Schools, clinics and laboratories want rooms disinfected after hours without sending staff in with a sprayer. They need a mobile robot that drives itself round empty rooms, fogs them with dilute disinfectant and returns to its dock. Caretakers fill and clean it without tools. The fog must hang in the air and not wet desks. Our catalogue customers keep such equipment for years, so wearing and electrical items must be replaceable.

It works indoors at 10 to 35 °C, on hard floors that may be damp, with dilute peroxide, hypochlorous acid or quaternary ammonium.

The existing dock is 200 mm high and its face stands 40 mm off the wall. It has two level contact strips, 101 and 123 mm above the floor, giving 29.2 V and 7 A, and an infrared beacon at 155 mm.

We have a general machine, sheet-metal and assembly shop, with regular suppliers of castings, mouldings, formed plastics, rubber, prints, springs, coatings, circuit boards and catalogue components.

| Need | Target or limit |
|---|---|
| Volume | 200 a year |
| Liquid carried | 16 kg |
| Fog output | 2 L/h or more |
| Droplets | under 10 µm |
| Fog outlet | 1.1 m or more above floor |
| Height | 1.4 m at most |
| Manoeuvring | turns on the spot in a 750 mm lane |
| Empty mass | 45 kg at most |
| Working time | 4 h at 150 W average |
| Speed, full | 0.25 m/s or more |
| Floor | 5° ramp, 10 mm step |
| Stairs | stops before any wheel goes over |
| Unseen obstacle | stops on a touch of 30 N or less at the front |
| Emergency stop | to ISO 13850 |
| Feed fault | no liquid on electrics |

## Design

### What the floor asks of the drive

I allow 40 kg for the robot, so it weighs 56 kg full, or 549 N. The 5° ramp takes 549 × sin 5° = 48 N. Pulling away on it at 0.5 m/s² adds 28 N.

The 10 mm step is harder. A small castor wheel of 30 mm radius needs a push of 1.12 times its load to climb it. If the drive wheels carry about 295 N, the trailing front castors take up to 57% of the rest: (549 − 295) × 0.57 × 1.12 = 162 N. On wheels of 80 mm radius that is 6.5 N m each. The drive wheels then climb the edge themselves, at about 148 N × 38.7 mm = 5.7 N m each.

### Turning in the lane, fogging above the desks

| Choice | Taken | Rejected, and why |
|---|---|---|
| Drive axle | in the middle, castors at four corners | on the rear castor line: the front corners would sweep 783 mm, over the 750 mm lane |
| Fog | ultrasonic discs at 1.7 MHz | pump and nozzle: coarser drops that wet the desks |
| Discs | in a shallow basin fed by a float valve | in the tank: 16 L stands about 180 mm deep and falls to nothing, while the discs want a steady 35 mm or so |
| Lidar | in a 39 mm slot round the base | on the mast: it would look over low furniture, and sit in the fog |

With the axle in the middle the robot sweeps 523 mm. The battery lies low between the wheels, with the electronics around it, the sprayer above and the tank on top. The fog rises through a duct in the middle of the tank and an 85 mm pipe to a four-way head. Its outlets start 1,226 mm above the floor.

### Wheels that keep their grip

Six rigid wheels would leave the driven ones hanging at a step, so each drive wheel slides ±10 mm. Two springs press it down with about 57 N each. With some 3.5 kg of motor and carrier a side, the pair bears on the floor with 4 × 57 + 69 = 297 N.

Direct-drive hub motors give 4 N m rated and 7.5 N m peak, above the 6.5 N m of the step. They leave the space between the wheels to the battery, which geared motors in line with the axle would take.

The wheel's middle lies 55 mm outside its two guide posts. That moment, 148 N × 55 mm, is shared by two pairs of ball bushes with centres 30 mm apart: about 135 N a bush. Peak torque pushes with 94 N at the floor, 119 mm below them, and raises this to about 265 N, against 410 N rated. The hollow axle is bent to under 30 MPa at its clamp.

### Stopping short of stairs and shins

I cap the speed at 0.3 m/s with liquid aboard. Braking at 1.5 m/s² takes 56 × 1.5 × 0.08/2 = 3.4 N m a wheel. With 40 ms to sense an edge, the robot stops in 12 + 30 = 42 mm.

Eight drop sensors look out under the hem, tilted 22°. Head-on they see the floor 99 mm ahead of the trailing front castors, and about 65 mm ahead at the worst slant. If those castors still point forward after reversing, 59 mm are left head-on, but only about 25 mm at 35°. So the robot keeps to 0.1 m/s for 150 mm after reversing or turning, until its castors trail. From that speed it stops in 4 + 3 = 7 mm.

Two of the eight sit at the rear corners. Without them, reversing at 60° would take a rear castor over an edge unseen; with them, about 25 mm are left at the worst slant astern.

The bumper rides on two 12 mm rods in ball bushes, so a knock at one corner can't jam it. Its springs hold it out with 15 N. At rest it presses two microswitches; a knock releases them, so they can't be crushed and a broken lead reads as a bump.

### Keeping liquid away from the electrics

The tank's valve is shut by a spring and opened by the float's weight through a lever. Lifting the tank off lets it close. Three unevenly spaced feet let the tank seat one way round only.

If the valve weeps, a second float raises an alarm. Past that, an overflow with its lip at 462 mm leads the liquid through a hose and pipe to the floor. The lip is 7 mm below the openings of the fan's air hood. A quarter-turn cock at the rear left drains the basin to its last 4 mm.

Four discs of 0.55 L/h make 2.2 L/h. A loose cap over them catches the fountains and steers the air through the mist. It lifts off for wiping the discs.

### Pieces for 200 robots a year

This volume supports forming tools and jigs, but few injection moulds.

| Pieces | Material | Process | What it asks of the shape |
|---|---|---|---|
| Shell, covers, sprayer housing | ABS, 3 mm | vacuum forming | 2° draft, holes and openings cut afterwards |
| Basin | PP, 3 mm | vacuum forming | 3° draft |
| Tank | HDPE, 3.5 mm | rotomoulding | duct moulded in, ports cut afterwards |
| Floor and deck plates | mild steel, 4 and 3 mm | laser, tapping | flat, with posts between |
| Middle plate | aluminium 5052, 6 mm | laser, tapping | saves about 3.5 kg against steel |
| Brackets, battery straps | mild steel, 2 and 3 mm | laser, bending | holes clear of bends |
| Motor drums, hub covers | aluminium 6061 | turning | fit and bearing seat in one chucking |
| Suspension carriers | aluminium 6061 | sawing, milling | one set-up |
| Tyres | rubber | compression moulding | parted at the crown |
| Bumper hoop | steel S355, 4 mm | laser, rolling | threads tapped after rolling |
| Sensor wedges, pads, grille, bumper guide | PA12 | powder printing | free angles and curves |
| Splash guard, its cap, float lever, air hood | PETG | filament printing, solid | sealing faces flat |
| Valve and drain bodies, poppet | PP | turning | round |
| Head and its lid | ABS | injection moulding | open tray and lid, so no side cores |

The head earns its moulds: four thin-walled, kinked passages are awkward to form from sheet. The plastics that stand in the liquid are PP, HDPE and PETG, with a foam core in the float, silicone seals and stainless fittings. Their life in all three disinfectants isn't shown: soak tests must settle it, and the valve spring must be 316 steel, not 304.

### Power, boards and cables

The dock's 29.2 V suits eight iron phosphate cells in series. At 150 W a 25 Ah pack would last 4.3 h new, but only 3.4 h once aged to 80%. I take 30 Ah: 768 Wh, which last 5.1 h new and 4.1 h aged. Its eight pairs of 15 Ah cells, 33 mm across and 140 mm long, fit into 148 × 198 × 107 mm. An ideal diode keeps the bare rear contacts dead off the dock.

One stop button at the rear left would be out of reach from the front, so a second stands diagonally across, at the front right. Each has two normally closed contacts, in series with the other button's. One pair holds the relay that feeds drives and sprayer, the other the relays that short the motor phases when they drop out. The computer stays on.

Motor leads leave through the hollow axles, with loops for the suspension. All leads between base and deck cross the lidar's slot in two ducts at the rear. Motor driver, computer, lidar, fan, discs with their oscillator, castors and cock are bought.

### Building it and getting back in

The base is built upwards from the floor plate: castors and sensors, drives, electronics, middle plate, shell, battery, deck. The sprayer is built and leak-tested on a bench, then lowered onto four dowels. A round hole and a slot locate it; the other two holes are clear.

The tank, pipe and head lift off by hand. Battery and fuses come out through the rear door, and with the sprayer and deck cover off, a 170 × 156 mm hatch opens over the control board.

### Against the brief

| Target | Verdict |
|---|---|
| 200 a year | processes suit it; tooling cost and shop hours to be worked out |
| 16 kg of liquid | met; the tank holds about 17.5 L up to the filler neck's lower end |
| Fog 2 L/h | to be tested: 2.2 L/h at the discs, less what condenses in the pipe |
| Droplets under 10 µm | about 3 µm from the frequency; to be tested with each disinfectant |
| Outlet 1.1 m, height 1.4 m | met: 1.23 m and 1.26 m |
| 750 mm lane | met: 523 mm swept |
| 45 kg empty | 40 kg estimated; to be weighed |
| 4 h at 150 W | 5.1 h from a new, warm pack, 4.1 h from one aged to 80%; to be tested at 10 °C, where an aged pack may fall short; it must then be larger |
| 0.25 m/s full | met: 0.3 m/s |
| 5° ramp | met: (48 + 28) × 0.08/2 = 3.0 N m a wheel, 4 rated |
| 10 mm step | torque met; it needs a grip of about 0.55, so damp floors are to be tested, and a grippier tread found if it slips |
| Stairs | met by the sums: at 0.3 m/s 42 mm needed, about 65 mm there at the worst slant; at 0.1 m/s, astern and until the castors trail, 7 mm needed, about 25 mm there; slanting approaches, and damp floors, where braking needs a grip of 84/297 = 0.28, to be tested |
| Touch | 15 N to start moving, 15 × 18/11 = 25 N at full stroke. At 0.1 m/s it stops within the 7 mm stroke; at 0.3 m/s, and against table tops, missed |
| ISO 13850 | two latching buttons fitted; yellow grounds behind them aren't in the model yet; assessment to be done |
| Dock | heights met: contacts at 101 and 123 mm, but the 2° wall sets the upper one 22 × tan 2° = 0.8 mm back, so the block needs a wedge unless the buyer's strips are sprung; the cock stands 10 mm behind them, within the 40 mm |
| Feed fault | alarm and overflow provided; to be tested; missed climbing the 5° ramp, where hood openings up to 190 mm astern of the lip sink 17 mm |
| Up to 35 °C | not shown; the heat of oscillator, driver and computer has to be worked out |
| No tools to fill and clean | met for caps, tank and cock; missed for the valve's strainer, 196 mm below a 60 mm filler: it needs a handle |
| Replaceable items | battery, boards, fan, discs and castors unscrew; tyres are glued to the magnets' drums, so a way to renew them must be found |

The touch target fails where lidar and sonars miss a low obstacle. Rubber buffers and the steel hoop then take the rest of the knock. It fails for table tops too: the bumper ends 110 mm above the floor, and they meet the tank or pipe. There is no bumper astern, so I hold reversing to 0.1 m/s.

The model has other weak spots too. There is no friction brake: after a stop on the 5° ramp the shorted motors slow the robot but let it creep. The float valve is the only shut-off, and its last resort wets the floor. Tank and sprayer are held by weight alone, so the robot must be lifted by its base. Posts and ducts hide parts of the lidar's view.

None of this is in the model that follows, and all of it holds up its release:

1. Fit spring-applied wheel brakes of over 48 × 0.08/2 = 1.9 N m each. Their place beside the hub motors has to be worked out.
2. Latch tank and sprayer down by hand. The latches need fixings that don't pierce the tank.
3. Let the second float close a second, spring-shut feed valve, and set lip and hood so that the fan stays dry at 5°. The openings lie 7 mm above the lip and need over 17 mm, but the hood has only 4 mm of room below the tank, and under 1 mm below the housing's ledge.
4. Give the bumper 35 mm of stroke (30 to brake, 5 to react) within 30 N, and tank and pipe a like guard, clear of the lidar. Rods, guide and switches have to be laid out anew for it.
5. Add up the new mass: the step leaves 1 N m to spare.
6. Map the lidar's blind sectors and cover them with sensors, above all astern, where no bumper feels a touch.

design.py (build123d, millimetres) builds the pieces and their assembly, and ends with product, the parts list, where each made piece names the folder of its shop programs. Its other words: bodies: what moves as one, the first standing still; joins: how the copies of a body hold; joints: a tree, each at 0 in the pose drawn; holds_by: the pair that keeps a setting, or hand, or load; stops: copies that meet at the end of a range; followers: pushed along until they touch; rolls: how it runs on the floor; springs: their two ends; cables: drawn only; order: each copy with the way it comes from, and how far; show: about six seconds of the product at work; along: threaded on before the wire is fixed; carries: the load of its use; yearly: how many are made in a year; spec: the ratings, loads, sizes and flows of such a product; drives: what moves each axis; tools: tool points with their payload. Part 1 of 5:

FILE: design.py
"""Disinfection spray robot: an ultrasonic fogger on a lidar base with two sprung hub motors.

The robot faces -y, +x is its left, and the origin lies on the floor between the drive wheels. Sizes that end in _Z are heights above the floor.
"""
import math

from build123d import *


# ---- Plan and covers of the base. Every outline is an arc about each of four corner centres.
CORE_X, CORE_Y = 53, 60  # the corner centres
FRONT, LEFT, REAR, RIGHT = 0, 90, 180, 270
WALL, DRAFT = 3, 2  # of all vacuum-formed covers
HEM_Z, SHELL_R, SEAM_Z = 30, 161.5, 215
SEAM_GAP, COVER_R, COVER_Z, COVER_EDGE = 0.5, 155, 224, 6
DECK_Z, DECK_R, DECK_TOP_Z, DECK_EDGE = 263, 160, 325, 4.5
COVER_SCREWS = [(s * x, y) for s in (1, -1) for x, y in ((181, -14), (178, 73), (184, 110), (176, 135))]
SHELL_SCREWS = [(21, 129), (0, 60)]  # along each flank, height
SONAR_EYES, SONAR_EYE_D = [(-27, 180), (-6.5, 180)], 10
SONAR_SCREWS = [(-9, 192), (16, 192)]
SONAR_FIXINGS = [(-28, 192), (14, 178)]  # hold each sonar on its plate, under the shell
EYE_Z, BEZEL_D, BEZEL_T, BEZEL_L, EYE_D, EYE_L = 155, 28, 2, 12, 16, 22
PORT_D, PORT_PITCH, PORT_HOLE, PORT_X = 22, 1.5, 22.3, 36  # M22 x 1.5 panel fittings
CONTACT_Z, CONTACT_GAP, CONTACT_L, CONTACT_W, CONTACT_T, CONTACT_SCREW_X = 112, 22, 84, 14, 3, 30  # charging contacts
BLOCK_L, BLOCK_W, BLOCK_T, BLOCK_RECESS, NUT_POCKET_AF = 96, 48, 5, 1, 5.8
DOOR_W, DOOR_H, DOOR_Z, DOOR_BEND, DOOR_GAP, DOOR_CORNER = 152, 137, 128.5, 7.5, 1, 3  # rear door to fuses, plugs and battery
DOOR_STRIP, DOOR_SCREW_PITCH = (100, 28), (80, 14)
LENS_ANGLE, LENS_Z, LENS_L, LENS_W, LENS_LIP = 46.5, 293.5, 115, 18, 3
LAMP_SCREW_X, LAMP_SCREW_Y = 41, 135  # about the corner centre
LAMP_BOARD, LAMP_HOLE_X, LAMP_BOARD_Y = (84, 18), 37, 134
PAD_Y, PAD_Z, PAD_L, PAD_W, PAD_T, VENT_PITCH, VENT_D = 66, 297, 134, 42, 5, 26, 14
SWITCH_X, BUTTON_Z, SWITCH_HOLE = -28, 294, 20  # power switch at the rear of the deck

# ---- Bumper
BAND_R, BAND_Z, BAND_CREASE_Z, BAND_TOP_Z, BAND_DRAFT, BAND_BEVEL = 174, 34, 104, 110.5, 1, 50
BAND_AHEAD, BAND_END_Y = 7, -48
BAND_SCREWS = [(89, 75), (87, 63)]  # degrees round the corner, height
STRIP_Z, STRIP_H, STRIP_LIP, STRIP_EDGE = 31, 10, 2, 2.5
HOOP_Z, HOOP_H, HOOP_T, HOOP_AHEAD, HOOP_END_Y, HOOP_PLAY = 42, 52, 4, 4, -50, 0.1
BUMPER_TRAVEL, ROD_X, ROD_Z = 7, 40, 55  # the switches open within 1.5, and a stop from 0.1 m/s takes 4.3 more
ROD_D, ROD_M, ROD_THREAD, ROD_HEAD_D, ROD_HEAD_L, ROD_SLEEVE_D = 12, 6, 11, 20, 18, 16
ROD_SPRING = dict(wire=1.2, outer=19.5, active_coils=5, free_length=36, fitted_length=25)  # 7.5 N
ROD_WASHER, ROD_BUFFER = (24, 13, 2.5), (28, 13, 5)  # across, hole, thick
GUIDE_L, GUIDE_W, GUIDE_EAR, GUIDE_SCREW_X, GUIDE_SCREW_PITCH, BUSH_GLUE, BUSH_SUNK = 75, 28, 6, 60, 42, 0.15, 0.5
GUIDE_WINDOW, GUIDE_WINDOW_Y = (48, 44), -44
BAR_L, BAR_H, BAR_T = 104, 18, 4  # joins the rods' tails, and holds the switches pressed
TRIP_M, TRIP_L, TRIP_OUT, TRIP_ARM, MICRO_X, MICRO_SET = 4, 16, 6, 14, 13, 1.5  # each trip screw is locked one turn past its switch's click, with the lever at 1.5 degrees
CUSHION = (56, 28, 4)

# ---- Frame
FLOOR_T, PLATE_T, SHEET_T, MIDDLE_T, WASHER_T = 4, 3, 2, 6, 0.8
M3_NUT_T, M3_WASHER_T, M6_WASHER_T = 2.4, 0.5, 1.6
FLOOR_Z, FLOOR_R, MIDDLE_R, DECK_PLATE_R = 70, 150, 148.5, 156
MIDDLE_Z = COVER_Z - WALL - MIDDLE_T
FLOOR_TOP_Z, MIDDLE_TOP_Z, DECK_FLOOR_Z = FLOOR_Z + FLOOR_T, MIDDLE_Z + MIDDLE_T, DECK_Z + PLATE_T
CLEAR = {3: 3.4, 4: 4.5, 5: 5.5, 6: 6.6, 8: 9}  # clearance holes
PITCH = {3: 0.5, 4: 0.7, 5: 0.8, 6: 1, 8: 1.25}
CLINCH_HOLE, STANDOFF_HOLE = 8.7, 4.2  # for M6 clinch nuts and M3 clinch standoffs
SUNK_HEAD_D, RELIEF = 6.72, 0.9  # head of an ISO 10642 M3; depth of the relief behind an M8 thread
POST_D, POST_M, POST_THREAD, HEAD_HOLE = 20, 8, 17, 15
FRAME_POSTS = [(s * x, y) for s in (1, -1) for x, y in ((173, -104), (105, 182))]
DECK_POST_D, DECK_POST_THREAD, DECK_POSTS = 22, (DECK_Z - MIDDLE_TOP_Z) / 2, [(s * 118, y) for s in (1, -1) for y in (-130, 130)]
CASTORS = [(s * 113, y) for s in (1, -1) for y in (-142, 142)]
WHEEL_WELL, CLAMP_WELL = (139, 86), (83, 27)  # inner edge and half length of the floor plate's notches
NOTCH_W, NOTCH_Y = 44, -188  # the front sonar passes the middle plate here
HATCH, HATCH_Y, HATCH_CORNER = (170, 156), 22, 12  # through deck plate, base cover and middle plate: a hand reaches every socket of the control board
HATCH_LID, HATCH_SCREW_PITCH = (200, 168), (186, 110)
SIDE_W, SIDE_FLANGE, SIDE_DROP, SIDE_SCREW_IN, SIDE_SCREW_Y = 90, 26, 165, 16, 32
DUCTS, DUCT_D, DUCT_SPIGOT_D, DUCT_BORE = [(70, 160), (-70, 160)], 31, 28, 24
GROMMETS = [(s * 88, y) for y in (-86, 86) for s in (1, -1)]
DROP_TURNS, DROP_R, DROP_PITCH = (10, 60, 170, 120), 139, 37  # degrees round the corner centres: ahead of castors and drive wheels, astern, and at the rear corners
DROP_TILT, DROP_DOWN = 22, 8
WEDGE_L, WEDGE_W, WEDGE_TAB, WEDGE_SCREW_X, WEDGE_SCREW_Y = 45, 12, (20, 15.5, 3), 6, 11
DRAIN_AT, DRAIN_PIPE_D, DRAIN_PIPE_WALL, DRAIN_PIPE_Z = (120, -78), 20, 1.5, 62  # the last resort after the flood alarm: it leads an overflow past all electrics
DRAIN_HOLE = DRAIN_PIPE_D + 2
DRAIN_SLEEVE_D, DRAIN_SLEEVE_WALL = 25, 2.4  # the pipe hangs on the deck plate by it, free of the deck cover
PILLAR_PILOT_D, PILLAR_PILOT_L, PILLAR_HOLE = 11, 2.5, 11.2

# ---- Battery and electronics
BATTERY, BATTERY_Y = (148, 198, 107), 4
BATTERY_HANDLE, BATTERY_HANDLE_Z, BATTERY_LEADS_Z = (70, 14, 20), 56, 88
STRAP_Y, STRAP_W, STRAP_FOOT, STRAP_SCREW_X, FOAM_T, FOAM_SQUEEZE = 55, 25, 17, 89, 4, 1
BATTERY_PAD, END_PAD_Z, PAD_GAP = (56, 24), 18, 0.5  # the pack slides in through the padded straps, and is squeezed between its end pads
STRAP_Z = FLOOR_TOP_Z + BATTERY[2] + PAD_GAP + FOAM_T
CHOCK_W, CHOCK_L, CHOCK_H, CHOCK_SCREW_X, CHOCK_SCREW_Y = 130, 18, 106, 16, 12
TRAY_W, TRAY_L, TRAY_H, TRAY_SCREW_X, TRAY_SCREW_Y, TRAY_PLAY = 150, 102, 32, 30, 94, 2  # its slots take up the pack's length
DRIVER, DRIVER_Y, DRIVER_HOLES = (150, 84, 32), -160, (140, 36)
DRIVER_Z = FLOOR_TOP_Z + WASHER_T  # clear of the screws that come up through the plate
BOARD_T, BOARD_HOLE, STANDOFF_L = 1.6, 3.2, 6
POWER_BOARD, POWER_Y, POWER_HOLES = (150, 76), 150, (140, 66)  # on the tray, which is drawn out through the door
POWER_SOCKETS = dict(battery=(-48, -14), pack_bus=(-66, -14), driver=(48, -18), sprayer=(48, 4), brake=(66, -18), charge=(-48, 16), stop=(-28, 30), switch=(-12, 30), computer=(14, 30), controller=(40, 31))
BRAKE_BOARD, BRAKE_Z, BRAKE_HOLES = (120, 50), 153, (110, 40)  # upright on the chock, over the motor driver
BRAKE_SOCKETS = dict(left_motor=(44, 10), left_driver=(44, -10), right_motor=(-44, 10), right_driver=(-44, -10), coils=(0, 17))
CONTROL_BOARD, CONTROL_HOLES = (110, 130), (96, 2 * STRAP_Y)
CONTROL_REAR = dict(computer=32, power=12, dock=-9, sprayer=-28)  # sockets along the edges; none faces the lidar's bracket
CONTROL_SIDE = dict(front=-43, bumper=-31, drop=-19, side_drop=-7, sonar=6, quarter_drop=16, rear_drop=26, lamp=36)  # front: the front sonar on the left, the motor driver on the right
LIDAR_Y, LIDAR_Z, LIDAR_D, LIDAR_BASE_H, LIDAR_H, LIDAR_HOLES, LIDAR_WELL = -105, 203, 76, 22, 43, 40, 80
BRACKET_W, BRACKET_IN, BRACKET_FLANGE, BRACKET_SCREWS = 70, 42, 20, (110, 44)
COMPUTER, COMPUTER_Y, COMPUTER_HOLES = (130, 100, 34), -118, (142, 70)
SPEAKER, SPEAKER_X, SPEAKER_PITCH, SPEAKER_CONE = (31, 70, 17), 120, 80, 26

# ---- Hub motor, along its axle: 0 is the middle of the tyre, + is inboard.
WHEEL_D, WHEEL_W, TRACK = 160, 45, 336
TYRE_EDGE, TYRE_CROWN, TYRE_HOLES, TYRE_HOLE_D, TYRE_HOLE_R = 6, 1, 30, 4, 72
RIM_D, RIM_FLANGE_D, RIM_FLANGE_T, DRUM_FLOOR, BOSS_D, BOSS_END = 130, 136, 2.5, -21.5, 44, -34.5
MAGNET_D, MAGNET_BORE, MAGNET_FROM, MAGNET_L, POLES = 116, 105, -17, 28, 30
STATOR_D, STACK_FROM, STACK_L, WINDING, SLOTS = 104, -16, 25, 5, 27
BEARING_D, BEARING_OD, BEARING_W, BEARING_RING = 15, 32, 9, 20.4  # 6002
HUB_COVER_FROM, HUB_COVER_T, HUB_COVER_END, HUB_SCREW_R, HUB_SCREWS, HUB_THREAD = 20, 4, 38, 61.5, 6, 8
SEAT_D, SEAT_FLAT, SHOULDER_D, SHOULDER_FROM, AXLE_END = 17, 7.5, 20, 6, 70
AXLE_FLATS, AXLE_BORE, WINDOW_W, WINDOW_FROM = 13, 8, 6, 7
HALL_FROM, HALL_D, HALL_BORE, HALL_SCREW_R, HALL_SOCKET_R = 15, 104, 40, 42, 24
ENCODER_D, ENCODER_BORE, ENCODER_T, ENCODER_RECESS = 72, 60, 2, 0.5

# ---- Suspension
TRAVEL, GUIDE_POST_D, GUIDE_POST_Y = 10, 12, 46
FOOT_D, FOOT_PLAY, FOOT_L, FOOT_M, FOOT_STUD_L = 8, 0.04, 3.5, 6, 15  # each post's spigot stands in a reamed hole of the floor plate
POST_FLATS, POST_FLATS_L, POST_FLATS_DOWN = 10, 10, 16  # for a spanner, above the bushes' travel
CARRIER_T, CARRIER_L, CARRIER_Z, CARRIER_H, CLAMP_W, CLAMP_SCREW_Y, CLAMP_THREAD, CAP_T = 30, 122, 94, 50, 46, 15, 14, 8
CARRIER_X = TRACK / 2 - AXLE_END + CARRIER_T / 2
CLAMP_GAP = 0.5
BUFFER_D, BUFFER_T = 22, 5
WHEEL_SPRING = dict(wire=2.2, outer=26, active_coils=10, free_length=83, fitted_length=50)
SPRING_SEAT_D, SPRING_SEAT_T, SLEEVE_D, STUD_L = 28, 4, 20, 13
SPRING_Z = CARRIER_Z + CARRIER_H
POST_TOP_Z = SPRING_Z + WHEEL_SPRING["fitted_length"] + SPRING_SEAT_T

# ---- Sprayer, about its own axis
SPRAYER_Y = 10
HOUSING_Z, HOUSING_R, HOUSING_TOP_Z, HOUSING_EDGE, RECESS_R, SEAT_Z, OPENING_R = 325.5, 204, 496, 4, 183, 486, 132
HOUSING_FLARE, HOUSING_COVE = 3.5, 6  # the blend at its foot
STOP_TURNS, STOP_Z, STOP_HOLE = (125, 305), 430, 22.3  # stop buttons at the rear left, where no wall or dock meets it, and diagonally across at the front right
PANEL_Z, PANEL_H, PANEL_ANGLE, PANEL_T, PANEL_CORNER, PANEL_GLUE, PANEL_HOLE = 414.5, 79, 51, 1.5, 7, 0.2, 14
TICK_R, TICK_L, TICK_W, TICK_DEEP = 26, 4, 0.3, 0.3
KNOB_D, KNOB_GRIP_D, KNOB_H, KNOB_SKIRT, KNOB_GAP, KNOB_SCREW_Z, KNOB_SCREW_L, KNOB_NUT_R = 44, 36, 13, 3, 2.3, 7, 12, 11.5
TANK_R, TANK_Z, TANK_TOP_Z, TANK_EDGE, TANK_WALL = 180, 489, 713, 6, 3.5
SUMP_R, FLUE_R, FLUE_FOOT_R = 148, 48, 52  # the step that lies on the housing's ledge, and the central duct
LEG_R, LEG_TURNS, LEG_D, LEG_L, LEG_HOLE = 138, (10, 155, 285), 16, 25, 17  # unevenly spaced feet: the tank stands on them, and drops home one way round only
FILLER_D, FILLER_FLANGE_D, FILLER_T, FILLER_L, FILLER_M, FILLER_PITCH = 76, 82, 1.5, 24, 60, 3
FILLER_CAP_D, FILLER_CAP_T, FILLER_CAP_L, FILLER_RELIEF_D, FILLER_MOUTH_D, FINGER_D, FINGER_X, FINGER_DEEP, FILLER_VENT = 69, 7, 15, 55.6, 63, 20, 15, 14, 2
COLLAR_D, COLLAR_H, COLLAR_EDGE, COLLAR_LIP, COLLAR_COVE, COLLAR_SPIGOT_L, SOCKET_DEEP = 142, 15, 4, 3, 6, 22, 30
PIPE_D, PIPE_WALL, PIPE_PLAY, CORD, SQUEEZE, GROOVE_W = 85, 2.5, 0.4, 2.5, 0.3, 3.4
PIPE_FOOT_D, PIPE_BORE, LEAD_IN, LEAD_IN_L = 84.5, 80.6, 0.8, 3  # both ends are turned to size, with 15 degree lead-ins for the O-rings
HEAD_Z, HEAD_FLANGE_D, HEAD_FLANGE_T, HEAD_LIP_D, HEAD_LIP_T, HEAD_BORE, HEAD_SPIGOT_L = 1200, 114, 12, 96, 3, 70, 26
HEAD_FLANGE_EDGE, HEAD_LIP_EDGE = 4, 2
SPOUT_W, SPOUT_WALL, SPOUT_DRAFT, SPOUT_BACK, HEAD_TURN = 50, 2.5, 1, 10, 8
FLOOR_KNEE, SPOUT_REACH, SPOUT_LIP_Z = 30, 89, 24  # reach from the axis, height over the flange's underside
ROOF_KNEE, ROOF_REACH, ROOF_Z, ROOF_RISE = 50, 81, 52.5, 2.5
THROAT_AT, THROAT_W, LINTEL_H, PILOT_L = 64, 36, 8, 3
PIPE_Z = TANK_TOP_Z + COLLAR_H - SOCKET_DEEP
PIPE_L = HEAD_Z - HEAD_LIP_T - PIPE_Z
INLET_Z, INLET_D, GRILLE, GRILLE_T, GRILLE_SCREW_ANGLE = 400, 90, (126, 102), 2.5, 15.5  # air inlet at the rear

# ---- Inside the sprayer. The wet parts are laid out with the valve ahead, and turned by WET_TURN.
WET_TURN = -40
DOWELS, DOWEL_D, DOWEL_L, DOWEL_AF, DOWEL_FLANGE_T, DOWEL_STUD_L = [(s * 145, y) for s in (1, -1) for y in (-84, 84)], 10, 35, 19, 4, 15  # so long that the floor jams on them if it is tipped
DOWEL_HOLE, DOWEL_SLOT_L, DOWEL_CLEAR = 10.5, 14, 12  # a round hole and a slot across from it locate the sprayer; the other two holes are clear
PAN_Z, PAN_R = DECK_TOP_Z + DOWEL_FLANGE_T, 199.5
COLUMN_D, COLUMN_M, COLUMN_THREAD, COLUMN_R, COLUMN_NECK_D = 12, 5, 12, 166, 8
PLUGS, PLUG_HOLE, PLUG_WELL_D = [(18, 95), (-18, 95)], 16.2, 70  # GX16
PLUG_RIM_W, PLUG_RIM_H, PLUG_RIM_SLOPE = 4, 3, 30
RUBBER_T, RUBBER_SQUEEZE = 1.5, 0.3
SQUEEZED_T = RUBBER_T - RUBBER_SQUEEZE
BASIN_Z, BASIN_LIP_R, BASIN_LIP_Z, BOWL_R, SHELF_Z, WELL_Z = SEAT_Z - 2 * WALL - SQUEEZED_T, 190.5, 490, 155, 455, 409  # its underside
WELL, WELL_Y, WELL_CORNER, WELL_DRAFT = (138, 198), -42, 42, 3
GASKET_R, GASKET_W, GASKET_HOLE, BASIN_GASKET_W = 175, 20, 11, 16
DISC_PITCH, DISC_D, DISC_T, DISC_WINDOW, RING_D, RING_T, RING_POCKET = 38, 20, 1.2, 16, 24, 4, 3.2
RETAINER_W, RETAINER_T, RETAINER_SCREW_R = 80, 8, 33
GUARD_D, GUARD_WALL, GUARD_FLOOR, GUARD_TOP_Z, GUARD_WINDOW, GUARD_INLET = 90, 2.5, 3, 481.5, (38, 30), (10, 8)
GUARD_CAP_D, GUARD_CAP_H, GUARD_CAP_FLARE, GUARD_CAP_LIP, GUARD_CAP_KEY = 101, 15.5, 8, 4, 12
MIST_SLOT, MIST_SLOT_R = 24, 34
INSERT_D, INSERT_L, GUARD_BOSS_D = 5, 8, 10  # M4 heat-set inserts
GUARD_Z = WELL_Z + WALL + SQUEEZED_T
FAN_Y, HOOD_D, HOOD_H, HOOD_WALL, HOOD_FLANGE, HOOD_MOUTH = 101, 82, 23, 2.5, 3, (52, 10.5)
HOOD_Z = SHELF_Z + WALL + SQUEEZED_T
LEVEL_AT, LEVEL_M = (8, -62), 8
OUTLET_AT, OVERFLOW_AT = (42, -60), (126, 8)  # in the well, to the drain cock; on the shelf over the drain pipe, its lip 7 under the air hood's sills
DRAIN_BORE, DRAIN_MOUTH_D, DRAIN_MOUTH_L, DRAIN_SPIGOT_D, DRAIN_SPIGOT_L = 9, 16, 13, 12, 13
HOSE_D, HOSE_BORE, HOSE_CLAMP_W = 16, 10, 6  # it would buckle at R26
DRAIN_BEND, OVERFLOW_BEND, OVERFLOW_KNEES_Z, HOSE_END_Z = 40, 70, (405, 355), 313
COCK_TURN, COCK_Z, COCK_HOLE = 155, 346, 16.3  # drain cock at the rear left; its spout stands out over the deck, so that a jug or a hose fits under it
VALVE_X, VALVE_Y = -38, -106
VALVE_FLANGE_D, VALVE_FLANGE_T, VALVE_THREAD_L, VALVE_L, VALVE_NOSE_D, VALVE_NOSE_BORE = 32, 3, 13, 28, 20, 15
VALVE_BORE, VALVE_BORE_L, VALVE_WEB, VALVE_PORT_D, VALVE_PORT_R = 11, 5, 8, 2.5, 4.2
VALVE_SEAT_D, VALVE_SEAT_H = 12, 1  # a narrow lip, which the seal meets with 30 kPa or more
VALVE_Z, VALVE_WEB_AT = SEAT_Z + TANK_WALL + SQUEEZED_T, VALVE_FLANGE_T - VALVE_BORE_L - VALVE_WEB
VALVE_LIFT, STEM_D, STEM_M, STEM_THREAD_L, POPPET_D, POPPET_T, POPPET_RIM, CLIP_GROOVE, CLIP_T, CLIP_UP = 3, 4, 3, 7, 14, 12, 8, 3.2, 0.6, 3
FUNNEL_D, FUNNEL_MOUTH_D, FUNNEL_THROAT_D, FUNNEL_TOP_Z = 26, 32, 22, 481
PIVOT_ARM, PIVOT_Z, PIVOT_D, PIVOT_L, LEVER_W, LEVER_T, LEVER_POST, LEVER_STOP, FLOAT_SWING = 14, 457, 3, 24, 8, 7, 6.5, 11, 18  # the valve shuts at 14 degrees
FLOAT, FLOAT_ARM, FLOAT_DROP, FLOAT_WALL, FLOAT_CORE_T = (60, 44, 31), 46, 10, 2, 15  # its weight opens the valve with over twice what a full tank and the spring ask
STEM_Z = PIVOT_Z + LEVER_T / 2 + LEVER_POST
POPPET_Z = VALVE_Z + VALVE_FLANGE_T + VALVE_SEAT_H + VALVE_LIFT + RUBBER_T
STEM_L = round(POPPET_Z - STEM_Z, 1)  # to its shoulder
VALVE_SPRING = dict(wire=0.4, outer=6.4, active_coils=12, free_length=19.5, fitted_length=round(VALVE_Z + VALVE_WEB_AT - STEM_Z - CLIP_UP - CLIP_T, 1))  # 0.55 N when shut
OSCILLATOR, OSCILLATOR_AT, OSCILLATOR_HOLES = (70, 130, 42), (-105, 0), (50, 110)
MIST_BOARD, MIST_AT, MIST_HOLES, SPACER_L = (80, 60), (80, 0), (70, 50), 10
MIST_SOCKETS = dict(power=(-20, 20), signal=(0, 22), fan=(20, 22), oscillator=(-18, -20), level=(0, -22), knob=(20, -22))


# ---- Places

def slope(degrees):
    return math.tan(math.radians(degrees))


def facing(at, way, across=None):
    return Location(Plane(at, x_dir=across, z_dir=way))


def grid(size, x=0, y=0):
    return [(x + i * size[0] / 2, y + j * size[1] / 2) for i in (1, -1) for j in (-1, 1)]


def circle_of(radius, count, start=0):
    return [(radius * math.cos(math.radians(start + 360 * k / count)), radius * math.sin(math.radians(start + 360 * k / count))) for k in range(count)]


def upright(points, z):
    return [Pos(x, y, z) for x, y in points]


def hanging(points, z):
    return [Location((x, y, z), (180, 0, 0)) for x, y in points]


def leaning(turn, along, reach, z, draft=DRAFT):
    """A place on a drafted wall: its z points out, its y up the wall."""
    return Rot(0, 0, turn) * Location((along, -reach, z), (90 - draft, 0, 0))


def on_shell(side, along, z):
    return leaning(side, along, (CORE_X if side % 180 else CORE_Y) + SHELL_R - (z - HEM_Z) * slope(DRAFT), z)


def on_deck(side, along):
    return leaning(side, along, CORE_Y + DECK_R - (BUTTON_Z - DECK_Z) * slope(DRAFT), BUTTON_Z)


def housing_r(z):
    return HOUSING_R - (z - HOUSING_Z) * slope(DRAFT)


def on_housing(turn, z):
    return leaning(turn, 0, housing_r(z), z)


def flanks(points):
    return [on_shell(side, along, z) for side in (LEFT, RIGHT) for along, z in points]


def sunk(places, depth):
    return [place * Pos(0, 0, -depth) for place in places]


def behind(places, depth):
    return [place * Location((0, 0, -depth), (0, 180, 0)) for place in places]


def within(frames, places):
    return [frame * place for frame in frames for place in places]


SPRAYER = Pos(0, SPRAYER_Y, 0)
WET = SPRAYER * Rot(0, 0, WET_TURN)
HEAD_AT = SPRAYER * Location((0, 0, HEAD_Z), (0, 0, HEAD_TURN))
CORNERS = [Location((s * CORE_X, -CORE_Y, 0), (0, 0, s * LENS_ANGLE)) for s in (1, -1)]
HUBS = [facing((s * TRACK / 2, 0, WHEEL_D / 2), (-s, 0, 0), (0, 0, 1)) for s in (1, -1)]
CARRIERS = [Pos(s * CARRIER_X, 0, WHEEL_D / 2) for s in (1, -1)]
GUIDE_POSTS = [(s * CARRIER_X, y) for s in (1, -1) for y in (-GUIDE_POST_Y, GUIDE_POST_Y)]
PILLARS = [(x, y + SPRAYER_Y) for x, y in DOWELS]
COLUMNS = circle_of(COLUMN_R, 4, WET_TURN)
DISCS = grid((DISC_PITCH, DISC_PITCH))
RETAINER_SCREWS = circle_of(RETAINER_SCREW_R, 4)
FILLER_AT = tuple(Vector(VALVE_X, VALVE_Y).rotate(Axis.Z, WET_TURN))[:2]  # filler and valve share an axis
LEGS = [tuple(Vector(LEG_R, 0).rotate(Axis.Z, turn))[:2] for turn in LEG_TURNS]
PIVOT = Pos(VALVE_X + PIVOT_ARM, VALVE_Y, PIVOT_Z)
KNOB_AT = on_housing(FRONT, PANEL_Z)
STOP_PLACES, COCK_PLACE = [on_housing(turn, STOP_Z) for turn in STOP_TURNS], on_housing(COCK_TURN, COCK_Z)
GRILLE_SCREWS = [on_housing(REAR + s * GRILLE_SCREW_ANGLE, INLET_Z) for s in (1, -1)]
LAMP_SCREWS = within(CORNERS, upright([(s * LAMP_SCREW_X, -LAMP_SCREW_Y) for s in (1, -1)], DECK_TOP_Z))
LAMP_AT = Location((0, -LAMP_BOARD_Y, LENS_Z), (90, 0, 0))
VENTS = [PAD_Y + k * VENT_PITCH for k in (-1, 0, 1)]
EYES = [on_shell(FRONT, 0, EYE_Z), on_shell(REAR, 0, EYE_Z)]
PORTS = [on_shell(REAR, s * PORT_X, EYE_Z) for s in (1, -1)]
BLOCK_AT = on_shell(REAR, 0, CONTACT_Z)
DOOR_AT = on_shell(REAR, 0, DOOR_Z)
DOOR_JOINTS = within([DOOR_AT], [Location((0, s * (DOOR_H + DOOR_GAP) / 2, 0), (0, 0, 90 - s * 90)) for s in (1, -1)])
STRIP_SCREWS, DOOR_SCREWS = [within(DOOR_JOINTS, upright(grid(DOOR_SCREW_PITCH)[k::2], 0)) for k in (1, 0)]
CONTACT_HOLES = grid((2 * CONTACT_SCREW_X, CONTACT_GAP))
SIDE_X = CORE_X + SHELL_R - WALL - (MIDDLE_Z - HEM_Z) * slope(DRAFT)
SIDES = [facing((s * SIDE_X, 0, MIDDLE_Z), (0, 0, -1), (s, 0, 0)) for s in (1, -1)]
SIDE_SCREWS = grid((2 * (SIDE_X - SIDE_SCREW_IN), 2 * SIDE_SCREW_Y))
LIDAR_SCREWS = grid(BRACKET_SCREWS, 0, LIDAR_Y)
HOOP_R = round(BAND_R - WALL - HOOP_PLAY - (HOOP_Z + HOOP_H - BAND_Z) * slope(BAND_DRAFT), 1)
HOOP_AT = facing((0, -CORE_Y - HOOP_AHEAD - HOOP_R, HOOP_Z + HOOP_H / 2), (0, 1, 0), (1, 0, 0))
BAND_FIXINGS = [Pos(s * CORE_X, -CORE_Y - BAND_AHEAD, 0) * leaning(s * turn, 0, BAND_R - (z - BAND_Z) * slope(BAND_DRAFT), z, BAND_DRAFT) for s in (1, -1) for turn, z in BAND_SCREWS]
ROD_Y = HOOP_AT.position.Y + HOOP_T
ROD_SEAT = ROD_HEAD_L + ROD_SPRING["fitted_length"]
ROD_L = ROD_SEAT + ROD_WASHER[2] + ROD_BUFFER[2] + GUIDE_L
RODS = [facing((s * ROD_X, ROD_Y, ROD_Z), (0, 1, 0), (1, 0, 0)) for s in (1, -1)]
GUIDE_AT = Pos(0, ROD_Y + ROD_L, ROD_Z)
GUIDE_HOLES = grid((2 * GUIDE_SCREW_X, GUIDE_SCREW_PITCH), 0, -GUIDE_L / 2)
GUIDE_SCREWS = [(x, GUIDE_AT.position.Y + y) for x, y in GUIDE_HOLES]
BAR_AT = GUIDE_AT * Rot(-90, 0, 0)
WEDGES = [Location((s * CORE_X, CORE_Y * (1 if turn > LEFT else -1), FLOOR_Z), (0, 0, s * turn)) * Pos(0, -DROP_R, 0) for turn in DROP_TURNS for s in (1, -1)]
WEDGE_FACE = Location((0, 0, -DROP_DOWN), (180 - DROP_TILT, 0, 0))
WEDGE_HOLES, DROP_HOLES = [upright([(x, y), (-x, y)], 0) for x, y in ((WEDGE_SCREW_X, WEDGE_SCREW_Y), (DROP_PITCH / 2, 0))]
WEDGE_SCREWS = [tuple(p.position)[:2] for p in within(WEDGES, WEDGE_HOLES)]
DROPS = within(WEDGES, [WEDGE_FACE])
HATCH_SCREWS = grid(HATCH_SCREW_PITCH, 0, HATCH_Y)
STRAP_SCREWS = grid((2 * STRAP_SCREW_X, 2 * STRAP_Y))
CHOCK_AT, TRAY_AT = [Location((0, BATTERY_Y + s * (BATTERY[1] / 2 + FOAM_T - FOAM_SQUEEZE), FLOOR_TOP_Z), (0, 0, s * 90)) for s in (-1, 1)]
CHOCK_SCREWS = [(s * CHOCK_SCREW_X, CHOCK_AT.position.Y - CHOCK_SCREW_Y) for s in (1, -1)]
TRAY_SCREWS = [(s * TRAY_SCREW_X, TRAY_AT.position.Y + TRAY_SCREW_Y) for s in (1, -1)]
SPEAKER_SCREWS = [(SPEAKER_X, s * SPEAKER_PITCH / 2) for s in (1, -1)]
HALL_SCREWS = circle_of(HALL_SCREW_R, 3, 30)
POWER_AT = Pos(0, POWER_Y, FLOOR_TOP_Z + STANDOFF_L)
BRAKE_AT = Location((0, CHOCK_AT.position.Y - STANDOFF_L, BRAKE_Z), (90, 0, 0))
CONTROL_AT = Pos(0, 0, STRAP_Z + STANDOFF_L)
MIST_PLACE = SPRAYER * Pos(*MIST_AT, PAN_Z + PLATE_T + SPACER_L)
UP, DOWN = (Align.CENTER, Align.CENTER, Align.MIN), (Align.CENTER, Align.CENTER, Align.MAX)

# Middle lines of the bent sheets, as (x, z); each is as wide along y as its piece.
SIDE_LINE = [(-SIDE_FLANGE, PLATE_T / 2), (PLATE_T / 2 * (slope(DRAFT) - 1), PLATE_T / 2), (SIDE_DROP * slope(DRAFT) - PLATE_T / 2, SIDE_DROP)]
STRAP_LINE = [(s * (BATTERY[0] / 2 + PAD_GAP + FOAM_T + SHEET_T / 2 + x), SHEET_T / 2 + z) for s in (-1, 1) for x, z in [(STRAP_FOOT, 0), (0, 0), (0, STRAP_Z - FLOOR_TOP_Z)][::-s]]
CHOCK_LINE, TRAY_LINE = [[(SHEET_T / 2, high), (SHEET_T / 2, SHEET_T / 2), (length, SHEET_T / 2)] for length, high in ((CHOCK_L, CHOCK_H), (TRAY_L, TRAY_H))]
BRACKET_LINE = [(s * (BRACKET_IN + SHEET_T / 2 + x), SHEET_T / 2 + z) for s in (-1, 1) for x, z in [(BRACKET_FLANGE, MIDDLE_Z - LIDAR_Z), (0, MIDDLE_Z - LIDAR_Z), (0, 0)][::-s]]
HOOP_LINE = [(s * (CORE_X + HOOP_R - HOOP_T / 2), z) for s in (-1, 1) for z in [HOOP_END_Y - HOOP_AT.position.Y, HOOP_T / 2][::-s]]
DOOR_R = round(SHELL_R - WALL - (DOOR_Z - HEM_Z) * slope(DRAFT), 1)
DOOR_KNEE = CORE_X + (DOOR_R + WALL / 2) * slope(DOOR_BEND / 2)
DOOR_LINE = [(s * x, -WALL / 2 - (x - DOOR_KNEE) * slope(DOOR_BEND)) for s in (-1, 1) for x in [DOOR_W / 2, DOOR_KNEE][::-s]]


# ---- Features that many pieces share

def plan(radius, z=0, ahead=0):
    with BuildSketch(Plane.XY.offset(z)) as outline:
        with Locations((0, -ahead)):
            RectangleRounded(2 * (CORE_X + radius), 2 * (CORE_Y + radius), radius)
    return outline.sketch


def hatch(z=0):
    with BuildSketch(Plane.XY.offset(z)) as opening:
        with Locations((0, HATCH_Y)):
            RectangleRounded(*HATCH, HATCH_CORNER)
    return opening.sketch


def dome(radius, hem_z, top_z, edge=0):
    """The solid inside a drafted cover of the base's plan."""
    with BuildPart() as solid:
        extrude(plan(radius, hem_z), top_z - hem_z, taper=DRAFT)
        if edge:
            fillet(solid.edges().group_by(Axis.Z)[-1], edge)
    return solid.part


def section(points):
    """Half the section of a round piece from (radius, z) corners; a third number rounds that corner."""
    with BuildSketch(Plane.XZ) as half:
        with BuildLine():
            Polyline(*[p[:2] for p in points], close=True)
        make_face()
        for r, z, edge in (p for p in points if len(p) == 3):
            fillet(half.vertices().sort_by_distance((r, z, 0))[0], edge)
    return half.sketch


def bent(line, thickness, radius):
    """The section of a bent sheet about its middle line."""
    with BuildSketch(Plane.XZ) as strip:
        with BuildLine():
            FilletPolyline(*line, radius=radius + thickness / 2)
        trace(line_width=thickness)
    return strip.sketch


def bracket(line, width, holes, thickness=SHEET_T, radius=None):
    with BuildPart() as piece:
        extrude(bent(line, thickness, radius or thickness), width / 2, both=True)
        for places, d in holes:
            pierce(places, d, 4 * thickness)
    return piece.part


def pierce(places, d, length=20):
    with Locations(*places):
        Cylinder(d / 2, length, mode=Mode.SUBTRACT)


def bore(places, d, depth):
    with Locations(*places):
        Cylinder(d / 2, depth, align=DOWN, mode=Mode.SUBTRACT)


def ring(outer, inner, thickness):
    with BuildPart() as piece:
        with BuildSketch():
            Circle(outer / 2)
            Circle(inner / 2, mode=Mode.SUBTRACT)
        extrude(amount=thickness)
    return piece.part


def coil(spring):
    return ring(spring["outer"], spring["outer"] - 2 * spring["wire"], spring["fitted_length"])


def spacer(d, length, thread, depth):
    """A round post, tapped from both ends."""
    with BuildPart() as post:
        Cylinder(d / 2, length, align=UP)
        chamfer(post.edges().filter_by(GeomType.CIRCLE), 0.5)
        bore([Pos(0, 0, length), Rot(180, 0, 0)], thread, depth)
    return post.part


def bare_board(size, holes, hole_d=BOARD_HOLE):
    with BuildPart() as board:
        with BuildSketch():
            RectangleRounded(*size, 2)
            with Locations(*holes):
                Circle(hole_d / 2, mode=Mode.SUBTRACT)
        extrude(amount=BOARD_T)
    return board.part


# ---- Units as sold, to their data sheets

CASTOR_D = 60  # wheel diameter
CASTOR_W = 12  # width of each of the two treads
CASTOR_H = 70  # total height, floor to plate top
CASTOR_PL = 60  # plate length
CASTOR_PW = 60  # plate width
CASTOR_PT = 2  # plate thickness
CASTOR_HX = 48  # bolt holes apart, along the plate's length
CASTOR_HY = 48  # bolt holes apart, along its width
CASTOR_HOLE = 6.2  # bolt hole
CASTOR_OFF = 20  # axle behind the swivel axis
CASTOR_HUB = 12  # between the wheels, where the fork's leg stands
CASTOR_AXLE = 8  # axle and king pin
CASTOR_PIN = 18  # king pin's length
CASTOR_RACE = 40  # diameter of the swivel bearing
CASTOR_RH = 7  # height of the swivel bearing


def castor_pin(play=0):
    pin, end = CASTOR_AXLE / 2 + play, -CASTOR_PT - CASTOR_PIN
    return section([(0, -CASTOR_PT), (pin, -CASTOR_PT), (pin, end + 2 + play), (pin + 1, end + 2 + play), (pin + 1, end - play), (0, end - play)])


def make_castor_plate():
    with BuildPart() as plate:
        Box(CASTOR_PL, CASTOR_PW, CASTOR_PT, align=DOWN)
        fillet(plate.edges().filter_by(Axis.Z), 2.5 * CASTOR_PT)
        with GridLocations(CASTOR_HX, CASTOR_HY, 2, 2):
            Hole(CASTOR_HOLE / 2)
        with Locations((0, 0, -CASTOR_PT)):  # upper ball race
            Cone(0.46 * CASTOR_RACE, 0.36 * CASTOR_RACE, CASTOR_RH / 2 - 0.05, align=DOWN)
        revolve(castor_pin(), Axis.Z)
    return plate.part


def make_castor_fork():
    top, axle = -CASTOR_PT - CASTOR_RH, CASTOR_D / 2 - CASTOR_H
    with BuildPart() as fork:
        with BuildSketch(Plane.XZ):  # one leg, between the wheels
            with Locations((-CASTOR_OFF, axle)):
                Circle(1.3 * CASTOR_AXLE)
            with Locations((0, top - CASTOR_RH / 2)):
                Rectangle(0.8 * CASTOR_RACE, CASTOR_RH)
            make_hull()
        extrude(amount=CASTOR_HUB / 2 - 0.2, both=True)
        with Locations((0, 0, top)):  # lower ball race
            Cone(CASTOR_RACE / 2, 0.46 * CASTOR_RACE, CASTOR_RH / 2, align=UP)
        revolve(castor_pin(0.1), Axis.Z, mode=Mode.SUBTRACT)
        pierce([Location((-CASTOR_OFF, 0, axle), (90, 0, 0))], CASTOR_AXLE + 0.1, CASTOR_HUB)
    return fork.part


def make_castor_wheel():  # the pair on its axle
    centre = Location((-CASTOR_OFF, 0, CASTOR_D / 2 - CASTOR_H), (90, 0, 0))
    with BuildPart() as wheel:
        with Locations(*[centre * Pos(0, 0, side * (CASTOR_HUB + CASTOR_W) / 2) for side in (-1, 1)]):
            Cylinder(CASTOR_D / 2, CASTOR_W)
        fillet(wheel.edges().filter_by(GeomType.CIRCLE), 0.2 * CASTOR_W)
        with Locations(*[centre * Pos(0, 0, side * (CASTOR_HUB / 2 + CASTOR_W)) for side in (-1, 1)]):
            Cylinder(0.38 * CASTOR_D, 0.3 * CASTOR_W, mode=Mode.SUBTRACT)  # the disc lies in from the tread
        with Locations(centre):
            Cylinder(CASTOR_AXLE / 2, CASTOR_HUB + 2 * CASTOR_W)
    return wheel.part


FAN_S = 80  # side of the square frame
FAN_T = 25  # depth of the frame
FAN_P = 71.5  # pitch of the four screw holes
FAN_HOLE = 4.3  # screw hole
FAN_FL = 4  # thickness of each of the two flanges
FAN_BORE = 76.4  # air duct's inner diameter
FAN_HUB = 35  # rotor hub's diameter
FAN_BLADES = 7  # blades
FAN_ARMS = 4  # struts that hold the motor
FAN_ARM = 3  # depth of the struts
FAN_WIRE = 1.4  # lead's outer diameter


def make_fan_frame():
    with BuildPart() as frame:
        with BuildSketch(Plane.XY, Plane.XY.offset(FAN_T - FAN_FL)):
            RectangleRounded(FAN_S, FAN_S, (FAN_S - FAN_P) * 0.42)
        extrude(amount=FAN_FL)
        with Locations((0, 0, FAN_T / 2)):
            Cylinder(FAN_S / 2 - 0.2, FAN_T)
            Cylinder(FAN_BORE / 2, FAN_T, mode=Mode.SUBTRACT)
        with Locations((0, 0, FAN_ARM / 2)):
            Cylinder(FAN_HUB / 2, FAN_ARM)  # motor's base, with the circuit board inside
        reach = (FAN_BORE + 1 - FAN_HUB) / 2 + 1
        for k in range(FAN_ARMS):
            with Locations(Location((0, 0, 0), (0, 0, 360 / FAN_ARMS * k - 90)) * Location((FAN_HUB / 2 - 1 + reach / 2, 0, FAN_ARM / 2))):
                Box(reach, 2 * FAN_WIRE + 1.4, FAN_ARM)
        with Locations(*[(x, y, FAN_T / 2) for x in (-FAN_P / 2, FAN_P / 2) for y in (-FAN_P / 2, FAN_P / 2)]):
            Cylinder(FAN_HOLE / 2, FAN_T, mode=Mode.SUBTRACT)
        with Locations((0, -FAN_HUB / 2 + 1 - FAN_S / 2, FAN_WIRE / 2)):
            Box(2 * FAN_WIRE + 0.1, FAN_S, FAN_WIRE + 0.1, mode=Mode.SUBTRACT)  # the leads' channel, out through the flange
    return frame.part


def make_fan_rotor():
    low, high = FAN_ARM + 0.4, FAN_T - 0.5
    tall, tip = high - low - 0.8, FAN_BORE / 2 - 0.012 * FAN_S - 0.1
    with BuildPart() as blade:
        for r, lean in ((FAN_HUB / 2 - 0.6, 48), (tip + 2, 28)):
            c, s = math.cos(math.radians(lean)), math.sin(math.radians(lean))
            half = tall / s / 2 * 0.94
            with BuildSketch(Plane((r, 0, (low + high) / 2), (0, c, s), (1, 0, 0))):
                with BuildLine():
                    ThreePointArc((-half, 0), (0, half * 0.14 + 0.5 + FAN_S / 150), (half, 0))
                    ThreePointArc((half, 0), (0, half * 0.14), (-half, 0))
                make_face()
        loft()
        with Locations((0, 0, (low + high) / 2)):
            Cylinder(tip, high - low, mode=Mode.INTERSECT)
    with BuildPart() as rotor:
        with Locations((0, 0, (low + high) / 2)):
            Cylinder(FAN_HUB / 2, high - low)
        fillet(rotor.edges().group_by(Axis.Z)[-1], FAN_HUB * 0.04)
        for k in range(FAN_BLADES):
            add(blade.part.rotate(Axis.Z, 360 / FAN_BLADES * k))
    return rotor.part


def make_fan_leads():
    start, end = -FAN_HUB / 2 + 0.9, -FAN_S / 2 - 12  # the first 12 mm of about 300
    with BuildPart() as leads:
        with Locations(*[Location((x, (start + end) / 2, FAN_WIRE / 2), (90, 0, 0)) for x in (-FAN_WIRE / 2, FAN_WIRE / 2)]):
            Cylinder(FAN_WIRE / 2 - 0.02, start - end)
    return leads.part


MICRO_HX = -8.6  # lever's hinge along x
MICRO_HY = 7.6  # lever's hinge above the mounting holes
MICRO_REACH = 16  # lever's length from its hinge
MICRO_LIFT = 12.5  # lever's slope at rest
MICRO_WIDE = 3.6  # lever width
MICRO_ROLLER = 0  # roller diameter, 0 for a plain lever
MICRO_RISE = 0  # roller's axis above the lever
MICRO_L = 19.8  # case length
MICRO_H = 10.2  # case height
MICRO_T = 6.4  # case thickness
MICRO_BELOW = 2.9  # mounting holes above the case's foot
MICRO_PITCH = 9.5  # between the mounting holes
MICRO_HOLE = 2.35  # mounting hole
MICRO_PX = -2.5  # plunger from the middle, along x
MICRO_PD = 2  # plunger diameter
MICRO_TX = [-8, 0.8, 8]  # terminals along x
MICRO_TERM_W = 3.2  # terminal width
MICRO_TERM_L = 6.4  # terminal length
MICRO_TERM_T = 0.5  # terminal thickness
MICRO_EYE = 1.6  # hole in the terminal, 0 for none


def make_micro_case():
    top = MICRO_H - MICRO_BELOW
    with BuildPart() as case:
        with Locations((0, top - MICRO_H / 2, MICRO_T / 2)):
            Box(MICRO_L, MICRO_H, MICRO_T)
        chamfer(case.edges().filter_by(Axis.Z), 0.4)
        with Locations((-MICRO_PITCH / 2, 0, MICRO_T / 2), (MICRO_PITCH / 2, 0, MICRO_T / 2)):
            Cylinder(MICRO_HOLE / 2, MICRO_T, mode=Mode.SUBTRACT)
        with Locations((MICRO_PX, top - 1.4, MICRO_T / 2)):
            Box(MICRO_PD + 0.9, 2.8, MICRO_PD + 0.1, mode=Mode.SUBTRACT)  # the plunger's guide
        with Locations((MICRO_HX, MICRO_HY, MICRO_T / 2)):
            Cylinder(0.65, MICRO_WIDE + 0.2, mode=Mode.SUBTRACT)  # groove for the lever's hinge
        with BuildSketch(Plane.XY.offset(MICRO_T - 1.2)):
            with Locations((0, top - MICRO_H / 2)):
                Rectangle(MICRO_L, MICRO_H)
                Rectangle(MICRO_L - 0.4, MICRO_H - 0.4, mode=Mode.SUBTRACT)
        extrude(amount=0.15, mode=Mode.SUBTRACT)  # joint of case and cover
    return case.part


def make_micro_lever():
    under = (MICRO_PX - MICRO_HX) * math.tan(math.radians(MICRO_LIFT)) + MICRO_HY  # the lever's height over the plunger
    foot = MICRO_H - MICRO_BELOW - 1
    with BuildPart() as lever:
        with Locations(Location((MICRO_HX, MICRO_HY, MICRO_T / 2), (0, 0, MICRO_LIFT))):
            Cylinder(0.6, MICRO_WIDE)  # rolled end, the hinge
            with Locations((MICRO_REACH / 2, 0, 0)):
                Box(MICRO_REACH, 0.3, MICRO_WIDE)
            if MICRO_ROLLER:
                with Locations((MICRO_REACH, MICRO_RISE / 2 + 0.3, MICRO_WIDE / 2 - 0.15), (MICRO_REACH, MICRO_RISE / 2 + 0.3, 0.15 - MICRO_WIDE / 2)):
                    Box(2, MICRO_RISE + 0.9, 0.3)  # ears
                with Locations((MICRO_REACH, MICRO_RISE, 0)):
                    Cylinder(MICRO_ROLLER / 2, MICRO_WIDE - 0.6)
                    Cylinder(0.6, MICRO_WIDE + 0.4)
        with Locations(Location((MICRO_PX, (under - 0.1 + foot) / 2, MICRO_T / 2), (90, 0, 0))):
            Cylinder(MICRO_PD / 2, under - 0.1 - foot)  # the plunger, which follows the lever
    return lever.part

def make_micro_terminals():
    with BuildPart() as tabs:
        with Locations(*[(x, -MICRO_BELOW - MICRO_TERM_L / 2, MICRO_T / 2) for x in MICRO_TX]):
            Box(MICRO_TERM_T, MICRO_TERM_L, MICRO_TERM_W)
        if MICRO_EYE:
            with Locations(*[Location((x, -MICRO_BELOW - MICRO_TERM_L + 2.2, MICRO_T / 2), (0, 90, 0)) for x in MICRO_TX]):
                Cylinder(MICRO_EYE / 2, 2, mode=Mode.SUBTRACT)
    return tabs.part


STOP_D = 22  # threaded body in the hole
STOP_COLLAR = 29.5  # collar diameter
STOP_COLLAR_H = 11  # collar height
STOP_HEAD = 30  # mushroom head diameter
STOP_HEAD_H = 19  # head height
STOP_RISE = 39  # head's top above the panel, without a key
STOP_TRAVEL = 5  # travel to the latch
STOP_KEY_D = 0  # lock barrel in the head, 0 for twist release
STOP_PANEL = 2  # panel thickness that it is drawn for
STOP_MAX_PANEL = 5  # thickest panel
STOP_NUT = 29  # fixing ring diameter
STOP_NUT_H = 6  # fixing ring height
STOP_DEEP = 47  # depth behind the panel's front, without solder tabs
STOP_BLOCK_W = 10  # width of one contact block
STOP_BLOCK_L = 38  # length of the contact blocks
STOP_BLOCKS = 2  # contact blocks side by side
STOP_SCREW = 5.5  # head of a terminal screw, turned from behind (0: solder tabs)
STOP_TERM_W = 0  # solder tab's width (0: screw terminals)
STOP_TERM_T = 0  # solder tab's thickness
STOP_TERM_L = 0  # solder tab's length


def make_stop_body():
    with BuildPart() as body:
        Cylinder(STOP_COLLAR / 2, STOP_COLLAR_H, align=(Align.CENTER, Align.CENTER, Align.MIN))
        fillet(body.edges().group_by(Axis.Z)[-1], 1.2)
        Cylinder(STOP_D / 2, STOP_MAX_PANEL + STOP_NUT_H + 2, rotation=(180, 0, 0), align=(Align.CENTER, Align.CENTER, Align.MIN))
        with Locations((0, 0, STOP_COLLAR_H)):
            Cylinder(0.41 * STOP_D + 0.15, 2 * STOP_TRAVEL + 2, mode=Mode.SUBTRACT)  # the head's stem slides here
    return body.part


def make_stop_head():
    with BuildPart() as head:
        with Locations((0, 0, STOP_RISE - STOP_HEAD_H / 2)):
            Cylinder(STOP_HEAD / 2, STOP_HEAD_H)
        fillet(head.edges().group_by(Axis.Z)[-1], 0.5 * STOP_HEAD_H)
        fillet(head.edges().group_by(Axis.Z)[0], 1.5)
        with Locations((0, 0, STOP_COLLAR_H - 0.8)):
            Cylinder(0.41 * STOP_D, STOP_RISE - STOP_COLLAR_H - 2, align=(Align.CENTER, Align.CENTER, Align.MIN))
        if STOP_KEY_D:
            with Locations((0, 0, STOP_RISE - 1)):
                Cylinder(STOP_KEY_D / 2, 5, align=(Align.CENTER, Align.CENTER, Align.MIN))
            with Locations((0, 0, STOP_RISE + 4)):
                Box(2, 0.55 * STOP_KEY_D, 6, mode=Mode.SUBTRACT)  # keyway
        else:
            with BuildSketch(Plane.XY.offset(STOP_RISE)):  # arrows that show the way to turn
                for a in (0, 120, 240):
                    SlotArc(CenterArc((0, 0), 0.19 * STOP_HEAD, a, 60), 0.035 * STOP_HEAD)
                    with Locations(Location((0.19 * STOP_HEAD * math.cos(math.radians(a)), 0.19 * STOP_HEAD * math.sin(math.radians(a)), 0), (0, 0, a + 30))):
                        RegularPolygon(0.07 * STOP_HEAD, 3)
            extrude(amount=-0.7, mode=Mode.SUBTRACT)
    return head.part


def make_stop_nut():
    with BuildPart() as nut:
        with Locations((0, 0, -STOP_PANEL - STOP_NUT_H / 2)):
            Cylinder(STOP_NUT / 2, STOP_NUT_H)
            with PolarLocations(STOP_NUT / 2, 12):
                Cylinder(0.05 * STOP_NUT, STOP_NUT_H, mode=Mode.SUBTRACT)
            Cylinder(STOP_D / 2, STOP_NUT_H, mode=Mode.SUBTRACT)
    return nut.part


def make_stop_contacts():
    top = -STOP_MAX_PANEL - STOP_NUT_H - 2
    with BuildPart() as contacts:
        with Locations((0, 0, top - 3)):
            Box(STOP_COLLAR, STOP_COLLAR, 6)  # coupling on the body's end
        fillet(contacts.edges().filter_by(Axis.Z), 2)
        with Locations((0, 0, (top - 6 - STOP_DEEP) / 2)):
            with GridLocations(STOP_BLOCK_W, 0, STOP_BLOCKS, 1):
                Box(STOP_BLOCK_W - 0.3, STOP_BLOCK_L, STOP_DEEP + top - 6)
        if STOP_SCREW:
            with GridLocations(STOP_BLOCK_W, STOP_BLOCK_L, STOP_BLOCKS, 2):
                with Locations((0, 0, 8 - STOP_DEEP)):
                    Box(4.5, 12, 4.5, mode=Mode.SUBTRACT)  # the wire goes in at the block's end
            with GridLocations(STOP_BLOCK_W, STOP_BLOCK_L - 10, STOP_BLOCKS, 2):
                with Locations((0, 0, -STOP_DEEP)):
                    Cylinder(STOP_SCREW / 2 + 0.5, 6, mode=Mode.SUBTRACT)
                with Locations((0, 0, 2.2 - STOP_DEEP)):
                    Cylinder(STOP_SCREW / 2, 2.4)  # terminal screw, sunk
                with Locations((0, 0, 1 - STOP_DEEP)):
                    Box(STOP_SCREW, 1, 1.6, mode=Mode.SUBTRACT)
        else:
            with Locations((0, 0, -STOP_DEEP - STOP_TERM_L / 2)):
                with GridLocations(STOP_BLOCK_W, STOP_BLOCK_L - 1.6 * STOP_TERM_W, STOP_BLOCKS, 2):
                    Box(STOP_TERM_W, STOP_TERM_T, STOP_TERM_L)
    return contacts.part


ROCKER_HOLE = 20  # hole in the panel
ROCKER_BEZEL = 23  # bezel's diameter
ROCKER_LIP = 2  # bezel's height above the panel
ROCKER_PANEL = 3  # panel thickness
ROCKER_DEPTH = 14  # body behind the panel's front, without terminals
ROCKER_BALL = 16.6  # rocker's diameter
ROCKER_TIP = 10  # rocker's tilt to either side
ROCKER_TABS = [(0, -3.5), (0, 3.5)]  # terminals' places
ROCKER_TAB = 4.8  # terminals' width
ROCKER_TAB_T = 0.8  # terminals' thickness
ROCKER_TAB_L = 8  # terminals' length


def make_rocker_body():
    r, down = ROCKER_HOLE / 2 - 0.15, (Align.CENTER, Align.CENTER, Align.MAX)
    with BuildPart() as body:
        Cylinder(ROCKER_BEZEL / 2, ROCKER_LIP, align=(Align.CENTER, Align.CENTER, Align.MIN))
        fillet(body.edges().group_by(Axis.Z)[-1], ROCKER_LIP / 2)
        Cylinder(r, ROCKER_DEPTH, align=down)
        with BuildSketch(Plane.XZ):
            for s in (-1, 1):
                with BuildLine():
                    Polyline((s * (r - 1), -ROCKER_PANEL), (s * (r + 0.7), -ROCKER_PANEL), (s * (r - 0.2), -ROCKER_DEPTH + 1), (s * (r - 1), -ROCKER_DEPTH + 1), close=True)
                make_face()
        extrude(amount=2.5, both=True)  # sprung wings, which catch behind the panel
        Sphere(ROCKER_BALL / 2 + 0.2, mode=Mode.SUBTRACT)  # the seat that the rocker tips in
        with Locations(*[(x, y, 0.5 - ROCKER_DEPTH) for x, y in ROCKER_TABS]):
            Box(ROCKER_TAB, ROCKER_TAB_T, ROCKER_TAB_L + 0.5, align=down)
        with Locations(*[Location((x, y, 3 - ROCKER_DEPTH - ROCKER_TAB_L), (90, 0, 0)) for x, y in ROCKER_TABS]):
            Cylinder(ROCKER_TAB / 6, 2, mode=Mode.SUBTRACT)
    return body.part


def make_rocker():
    r, up = ROCKER_BALL / 2, ROCKER_LIP - 0.2
    with BuildPart() as rocker:
        with Locations(Location((0, 0, 0), (ROCKER_TIP, 0, 0))):
            Sphere(r)  # a ball cut to a rocker, so that it tips in its seat without a gap
            with Locations((0, 0, -r / 2)):
                Box(2 * r, 2 * r, r, align=(Align.CENTER, Align.CENTER, Align.MAX), mode=Mode.SUBTRACT)
            for side, align in ((1, Align.MIN), (-1, Align.MAX)):
                with Locations(Location((0, 0, up), (side * ROCKER_TIP, 0, 0))):
                    Box(3 * r, 3 * r, 2 * r, align=(Align.CENTER, align, Align.MIN), mode=Mode.SUBTRACT)
            with Locations(Location((0, 0, up), (ROCKER_TIP, 0, 0))):
                with Locations((0, r / 2, 0)):
                    Box(r / 12, r / 3, 0.4, mode=Mode.SUBTRACT)  # I
            with Locations(Location((0, 0, up), (-ROCKER_TIP, 0, 0))):
                with Locations((0, -r / 2, 0)):
                    Torus(r / 6, r / 24, mode=Mode.SUBTRACT)  # O
    return rocker.part


POT_D = 16.5  # body diameter
POT_DEPTH = 8.5  # body depth behind the panel
POT_BUSH = 7  # bush thread, major diameter
POT_BUSH_L = 7  # bush length from the panel's back
POT_SHAFT = 6  # shaft diameter
POT_LEN = 15  # shaft's end from the panel's back
POT_FLATS = [[4.5, 7]]  # flat on a D shaft: thickness left, length
POT_SPLINES = []  # teeth round a splined, split shaft
POT_SPLINE_L = 0  # length of the splines and the split
POT_NUT = 10  # nut across flats
POT_PANEL = 3.17  # panel thickness for which the nut is drawn
POT_TAB_Y = 7.8  # locating tab, from the shaft's axis along x
POT_LUG = 5  # lug spacing
POT_REACH = 17.5  # lug ends from the shaft's axis
POT_REAR_LUGS = []  # x of the built-in switch's lugs
